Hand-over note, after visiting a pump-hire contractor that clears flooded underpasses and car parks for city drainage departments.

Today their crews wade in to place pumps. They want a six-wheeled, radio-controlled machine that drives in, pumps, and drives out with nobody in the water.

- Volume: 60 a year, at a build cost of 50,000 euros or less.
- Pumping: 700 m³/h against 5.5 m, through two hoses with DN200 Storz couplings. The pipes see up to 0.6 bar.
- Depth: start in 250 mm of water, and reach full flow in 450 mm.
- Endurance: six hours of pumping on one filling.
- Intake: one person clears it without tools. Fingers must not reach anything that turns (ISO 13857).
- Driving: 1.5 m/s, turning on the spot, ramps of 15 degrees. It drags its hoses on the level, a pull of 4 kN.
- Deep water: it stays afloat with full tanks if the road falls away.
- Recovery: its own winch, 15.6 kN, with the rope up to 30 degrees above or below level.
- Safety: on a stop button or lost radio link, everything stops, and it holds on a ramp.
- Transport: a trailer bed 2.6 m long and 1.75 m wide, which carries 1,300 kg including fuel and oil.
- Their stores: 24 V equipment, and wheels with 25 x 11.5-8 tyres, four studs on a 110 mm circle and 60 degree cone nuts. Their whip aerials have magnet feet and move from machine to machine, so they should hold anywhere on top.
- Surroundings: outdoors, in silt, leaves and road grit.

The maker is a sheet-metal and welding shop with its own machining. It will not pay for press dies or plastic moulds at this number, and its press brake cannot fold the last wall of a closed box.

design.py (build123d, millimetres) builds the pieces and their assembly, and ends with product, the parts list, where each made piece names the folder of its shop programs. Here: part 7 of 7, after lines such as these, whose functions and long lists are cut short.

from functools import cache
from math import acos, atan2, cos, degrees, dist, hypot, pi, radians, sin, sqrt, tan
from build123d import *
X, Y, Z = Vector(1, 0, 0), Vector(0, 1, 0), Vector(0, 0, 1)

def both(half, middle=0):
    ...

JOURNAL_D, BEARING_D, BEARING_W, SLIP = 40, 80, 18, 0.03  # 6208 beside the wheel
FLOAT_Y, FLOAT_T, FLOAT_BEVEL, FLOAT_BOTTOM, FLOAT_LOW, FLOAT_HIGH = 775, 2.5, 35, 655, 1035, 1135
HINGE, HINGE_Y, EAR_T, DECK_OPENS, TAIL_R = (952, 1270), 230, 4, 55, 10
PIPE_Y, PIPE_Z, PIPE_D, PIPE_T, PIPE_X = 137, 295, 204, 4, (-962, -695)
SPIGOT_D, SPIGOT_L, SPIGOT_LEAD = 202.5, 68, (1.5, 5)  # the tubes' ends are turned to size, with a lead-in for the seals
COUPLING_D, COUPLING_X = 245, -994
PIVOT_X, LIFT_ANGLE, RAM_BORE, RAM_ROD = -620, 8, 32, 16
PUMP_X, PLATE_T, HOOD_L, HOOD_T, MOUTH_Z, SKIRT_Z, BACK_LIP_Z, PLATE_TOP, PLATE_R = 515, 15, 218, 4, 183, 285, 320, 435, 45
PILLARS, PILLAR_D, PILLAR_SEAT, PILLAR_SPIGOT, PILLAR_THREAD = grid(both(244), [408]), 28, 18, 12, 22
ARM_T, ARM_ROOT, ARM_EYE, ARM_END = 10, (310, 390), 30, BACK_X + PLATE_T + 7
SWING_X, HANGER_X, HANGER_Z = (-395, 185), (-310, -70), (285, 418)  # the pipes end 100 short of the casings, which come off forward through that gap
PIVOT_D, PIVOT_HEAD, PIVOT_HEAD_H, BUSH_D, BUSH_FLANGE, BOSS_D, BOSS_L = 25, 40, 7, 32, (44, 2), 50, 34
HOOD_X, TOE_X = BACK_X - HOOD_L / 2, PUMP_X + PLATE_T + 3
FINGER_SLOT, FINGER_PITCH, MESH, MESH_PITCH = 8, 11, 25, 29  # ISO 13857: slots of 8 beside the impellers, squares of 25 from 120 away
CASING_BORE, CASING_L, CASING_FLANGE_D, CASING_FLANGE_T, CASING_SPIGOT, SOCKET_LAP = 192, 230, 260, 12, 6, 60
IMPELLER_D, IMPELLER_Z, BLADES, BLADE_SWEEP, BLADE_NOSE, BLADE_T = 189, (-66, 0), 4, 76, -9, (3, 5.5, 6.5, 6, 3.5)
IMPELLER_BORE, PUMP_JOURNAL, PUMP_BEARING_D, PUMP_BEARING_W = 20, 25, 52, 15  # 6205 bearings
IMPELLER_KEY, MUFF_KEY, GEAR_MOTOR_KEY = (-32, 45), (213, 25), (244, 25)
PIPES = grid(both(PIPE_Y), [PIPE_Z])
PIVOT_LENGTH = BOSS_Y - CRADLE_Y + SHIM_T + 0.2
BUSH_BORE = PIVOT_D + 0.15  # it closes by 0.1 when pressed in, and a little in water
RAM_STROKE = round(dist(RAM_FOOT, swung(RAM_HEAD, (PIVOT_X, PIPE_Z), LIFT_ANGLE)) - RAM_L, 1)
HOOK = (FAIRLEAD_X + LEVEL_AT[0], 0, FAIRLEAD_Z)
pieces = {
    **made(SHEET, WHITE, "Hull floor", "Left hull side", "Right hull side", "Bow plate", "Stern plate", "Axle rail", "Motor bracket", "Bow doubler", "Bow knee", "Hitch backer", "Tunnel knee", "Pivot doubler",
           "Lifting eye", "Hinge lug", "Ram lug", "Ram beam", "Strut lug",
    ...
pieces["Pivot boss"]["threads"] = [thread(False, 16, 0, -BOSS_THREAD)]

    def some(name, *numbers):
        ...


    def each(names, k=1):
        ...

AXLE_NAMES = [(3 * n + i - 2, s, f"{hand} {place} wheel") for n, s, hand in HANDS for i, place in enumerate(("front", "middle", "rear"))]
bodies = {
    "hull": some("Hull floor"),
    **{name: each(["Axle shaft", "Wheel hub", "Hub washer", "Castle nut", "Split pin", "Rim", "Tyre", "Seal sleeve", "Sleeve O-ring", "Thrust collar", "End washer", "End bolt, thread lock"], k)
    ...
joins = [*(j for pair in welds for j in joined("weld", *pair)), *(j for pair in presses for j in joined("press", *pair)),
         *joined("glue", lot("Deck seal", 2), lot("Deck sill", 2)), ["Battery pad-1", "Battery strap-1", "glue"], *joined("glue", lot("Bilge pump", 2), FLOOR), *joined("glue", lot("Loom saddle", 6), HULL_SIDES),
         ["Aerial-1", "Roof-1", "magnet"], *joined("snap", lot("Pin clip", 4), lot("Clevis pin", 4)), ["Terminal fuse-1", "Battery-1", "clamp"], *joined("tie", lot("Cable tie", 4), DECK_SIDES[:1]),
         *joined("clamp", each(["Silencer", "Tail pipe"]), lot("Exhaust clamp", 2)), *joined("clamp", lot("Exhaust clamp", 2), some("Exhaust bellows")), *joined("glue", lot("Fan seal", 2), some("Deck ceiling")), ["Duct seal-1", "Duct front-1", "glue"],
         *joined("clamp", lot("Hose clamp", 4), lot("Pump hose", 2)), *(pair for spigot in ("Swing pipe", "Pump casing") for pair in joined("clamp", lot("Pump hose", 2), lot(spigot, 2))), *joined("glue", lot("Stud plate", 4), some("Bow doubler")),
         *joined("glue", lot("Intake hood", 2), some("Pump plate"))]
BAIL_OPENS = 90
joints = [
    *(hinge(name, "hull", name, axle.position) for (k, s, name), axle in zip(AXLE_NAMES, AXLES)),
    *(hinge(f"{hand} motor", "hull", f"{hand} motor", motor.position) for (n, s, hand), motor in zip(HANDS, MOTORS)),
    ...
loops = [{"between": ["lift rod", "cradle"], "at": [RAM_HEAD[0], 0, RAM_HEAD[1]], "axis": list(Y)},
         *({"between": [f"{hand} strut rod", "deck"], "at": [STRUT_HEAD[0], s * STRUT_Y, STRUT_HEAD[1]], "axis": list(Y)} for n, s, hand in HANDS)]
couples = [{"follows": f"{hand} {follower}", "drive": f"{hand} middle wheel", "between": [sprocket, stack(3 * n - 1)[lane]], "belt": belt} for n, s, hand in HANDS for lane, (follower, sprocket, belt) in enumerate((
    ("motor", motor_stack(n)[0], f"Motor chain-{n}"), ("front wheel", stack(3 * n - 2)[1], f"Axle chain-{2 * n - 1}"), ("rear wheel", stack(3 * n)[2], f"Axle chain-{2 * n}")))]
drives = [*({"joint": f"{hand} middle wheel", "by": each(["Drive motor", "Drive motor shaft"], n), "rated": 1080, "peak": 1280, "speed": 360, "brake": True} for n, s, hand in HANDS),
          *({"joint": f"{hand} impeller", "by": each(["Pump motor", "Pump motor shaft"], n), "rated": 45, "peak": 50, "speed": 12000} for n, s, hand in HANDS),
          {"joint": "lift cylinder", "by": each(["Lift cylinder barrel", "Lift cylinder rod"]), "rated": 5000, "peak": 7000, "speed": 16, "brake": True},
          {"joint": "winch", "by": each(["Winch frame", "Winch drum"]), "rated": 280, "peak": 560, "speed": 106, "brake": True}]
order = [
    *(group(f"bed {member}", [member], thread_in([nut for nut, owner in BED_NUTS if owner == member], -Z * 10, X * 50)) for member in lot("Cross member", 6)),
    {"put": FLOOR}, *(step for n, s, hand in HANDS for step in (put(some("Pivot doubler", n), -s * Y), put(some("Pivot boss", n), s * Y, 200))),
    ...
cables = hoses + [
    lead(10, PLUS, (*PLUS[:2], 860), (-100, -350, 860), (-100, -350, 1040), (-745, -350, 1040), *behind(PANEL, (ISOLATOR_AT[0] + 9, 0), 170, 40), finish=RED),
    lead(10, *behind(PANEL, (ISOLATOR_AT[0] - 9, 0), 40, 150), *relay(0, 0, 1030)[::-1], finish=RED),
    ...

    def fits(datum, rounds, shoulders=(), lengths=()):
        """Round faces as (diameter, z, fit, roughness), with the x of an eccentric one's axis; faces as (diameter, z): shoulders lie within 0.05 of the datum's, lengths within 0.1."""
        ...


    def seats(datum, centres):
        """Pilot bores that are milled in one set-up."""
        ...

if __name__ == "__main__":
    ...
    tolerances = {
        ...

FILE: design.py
        "Impeller": fits((30, IMPELLER_Z[1]), [(IMPELLER_BORE, IMPELLER_KEY[0], "H7", 1.6)]),
        "Pump casing": fits((CASING_FLANGE_D - 20, 0), [(PIPE_D - 0.1, CASING_SPIGOT / 2, "h8", 1.6), (CASING_BORE, IMPELLER_KEY[0], "H9", 3.2)]),
        **{name: seats([x, 0, PLATE_TOP - 40], [[PLATE_T / 2, y, z] for y, z in PIPES + PILLARS]) for name, x in (("Pump plate", PLATE_T), ("Back plate", 0))},
        "Pump pillar": fits((PILLAR_D - 5, HOOD_L / 2), [(PILLAR_SEAT - 2 * SLIP, z, "h8", 1.6) for z in both(HOOD_L / 2 + PILLAR_SPIGOT / 2)], [(PILLAR_D - 5, -HOOD_L / 2)]),
        "Pivot pin, thread lock": fits((PIVOT_D - 4, 0), [(PIVOT_D - 0.1, PIVOT_LENGTH / 2, "h8", 0.8)]),
        "Pivot bush": fits((BUSH_FLANGE[0] - 4, 0), [(BUSH_D + 0.09, ARM_T / 2, "js9", 1.6), (BUSH_BORE, ARM_T / 2, "H9", 1.6)]),
        "Cradle arm": seats([0, ARM_T / 2, ARM_ROOT[0]], [[PIVOT_X, 0, PIPE_Z]]),
        **{name: fits((PIPE_D - 6, x), [(SPIGOT_D, x + way * SPIGOT_L / 2, "h11", 1.6)]) for name, x, way in (("Discharge pipe", PIPE_X[1], -1), ("Swing pipe", SWING_X[0], 1))},
    }

    product = {
        "name": "six-wheeled flood drainage robot",
        "yearly": 60,
        "pieces": pieces, "bodies": bodies, "joins": joins, "joints": joints, "loops": loops, "couples": couples, "drives": drives, "cables": cables, "order": order,
        "rolls": {"along": list(-X), "wheels": [[name, f"Tyre-{k}"] for k, s, name in AXLE_NAMES]},
        "stops": [{"joint": "deck", "at": DECK_OPENS, "between": each(["Hinge ear", "Stern plate"])}],
        "tolerances": tolerances,
        "carries": [{"on": some("Tow jaw"), "newtons": 4000, "way": list(-X)}],
        "show": [{"move": {"roll": 900}, "seconds": 1.5}, {"move": {"lift cylinder": RAM_STROKE, "winch": 480}, "seconds": 1.5}, {"light": True, "seconds": 0.3},
                 {"move": {"left impeller": 1800, "right impeller": 1800}, "seconds": 1.5, "steady": True}, {"move": {"lift cylinder": 0, "winch": 0}, "seconds": 1},
                 {"move": {"left latch": BAIL_OPENS, "right latch": BAIL_OPENS}, "seconds": 0.4}, {"move": {"deck": DECK_OPENS}, "seconds": 1.2}],
        "spec": {"grams": 880000,
                 "size": [None, 2 * FLOAT_Y, None], "volts": 24, "use": "vehicle, outdoor, wet", "mates": [["Wheel hub-1", "PCD 110"]],
                 "loads": [{"on": "Winch frame-1", "newtons": 15600, "way": list(-X), "at": list(HOOK)}],
                 "flows": [{"of": "water", "bar": 0.6, "in": [HOOD_X, y, MOUTH_Z + 55], "out": [COUPLING_X + 20, y, z], "bore": MESH} for y, z in PIPES]},
    }
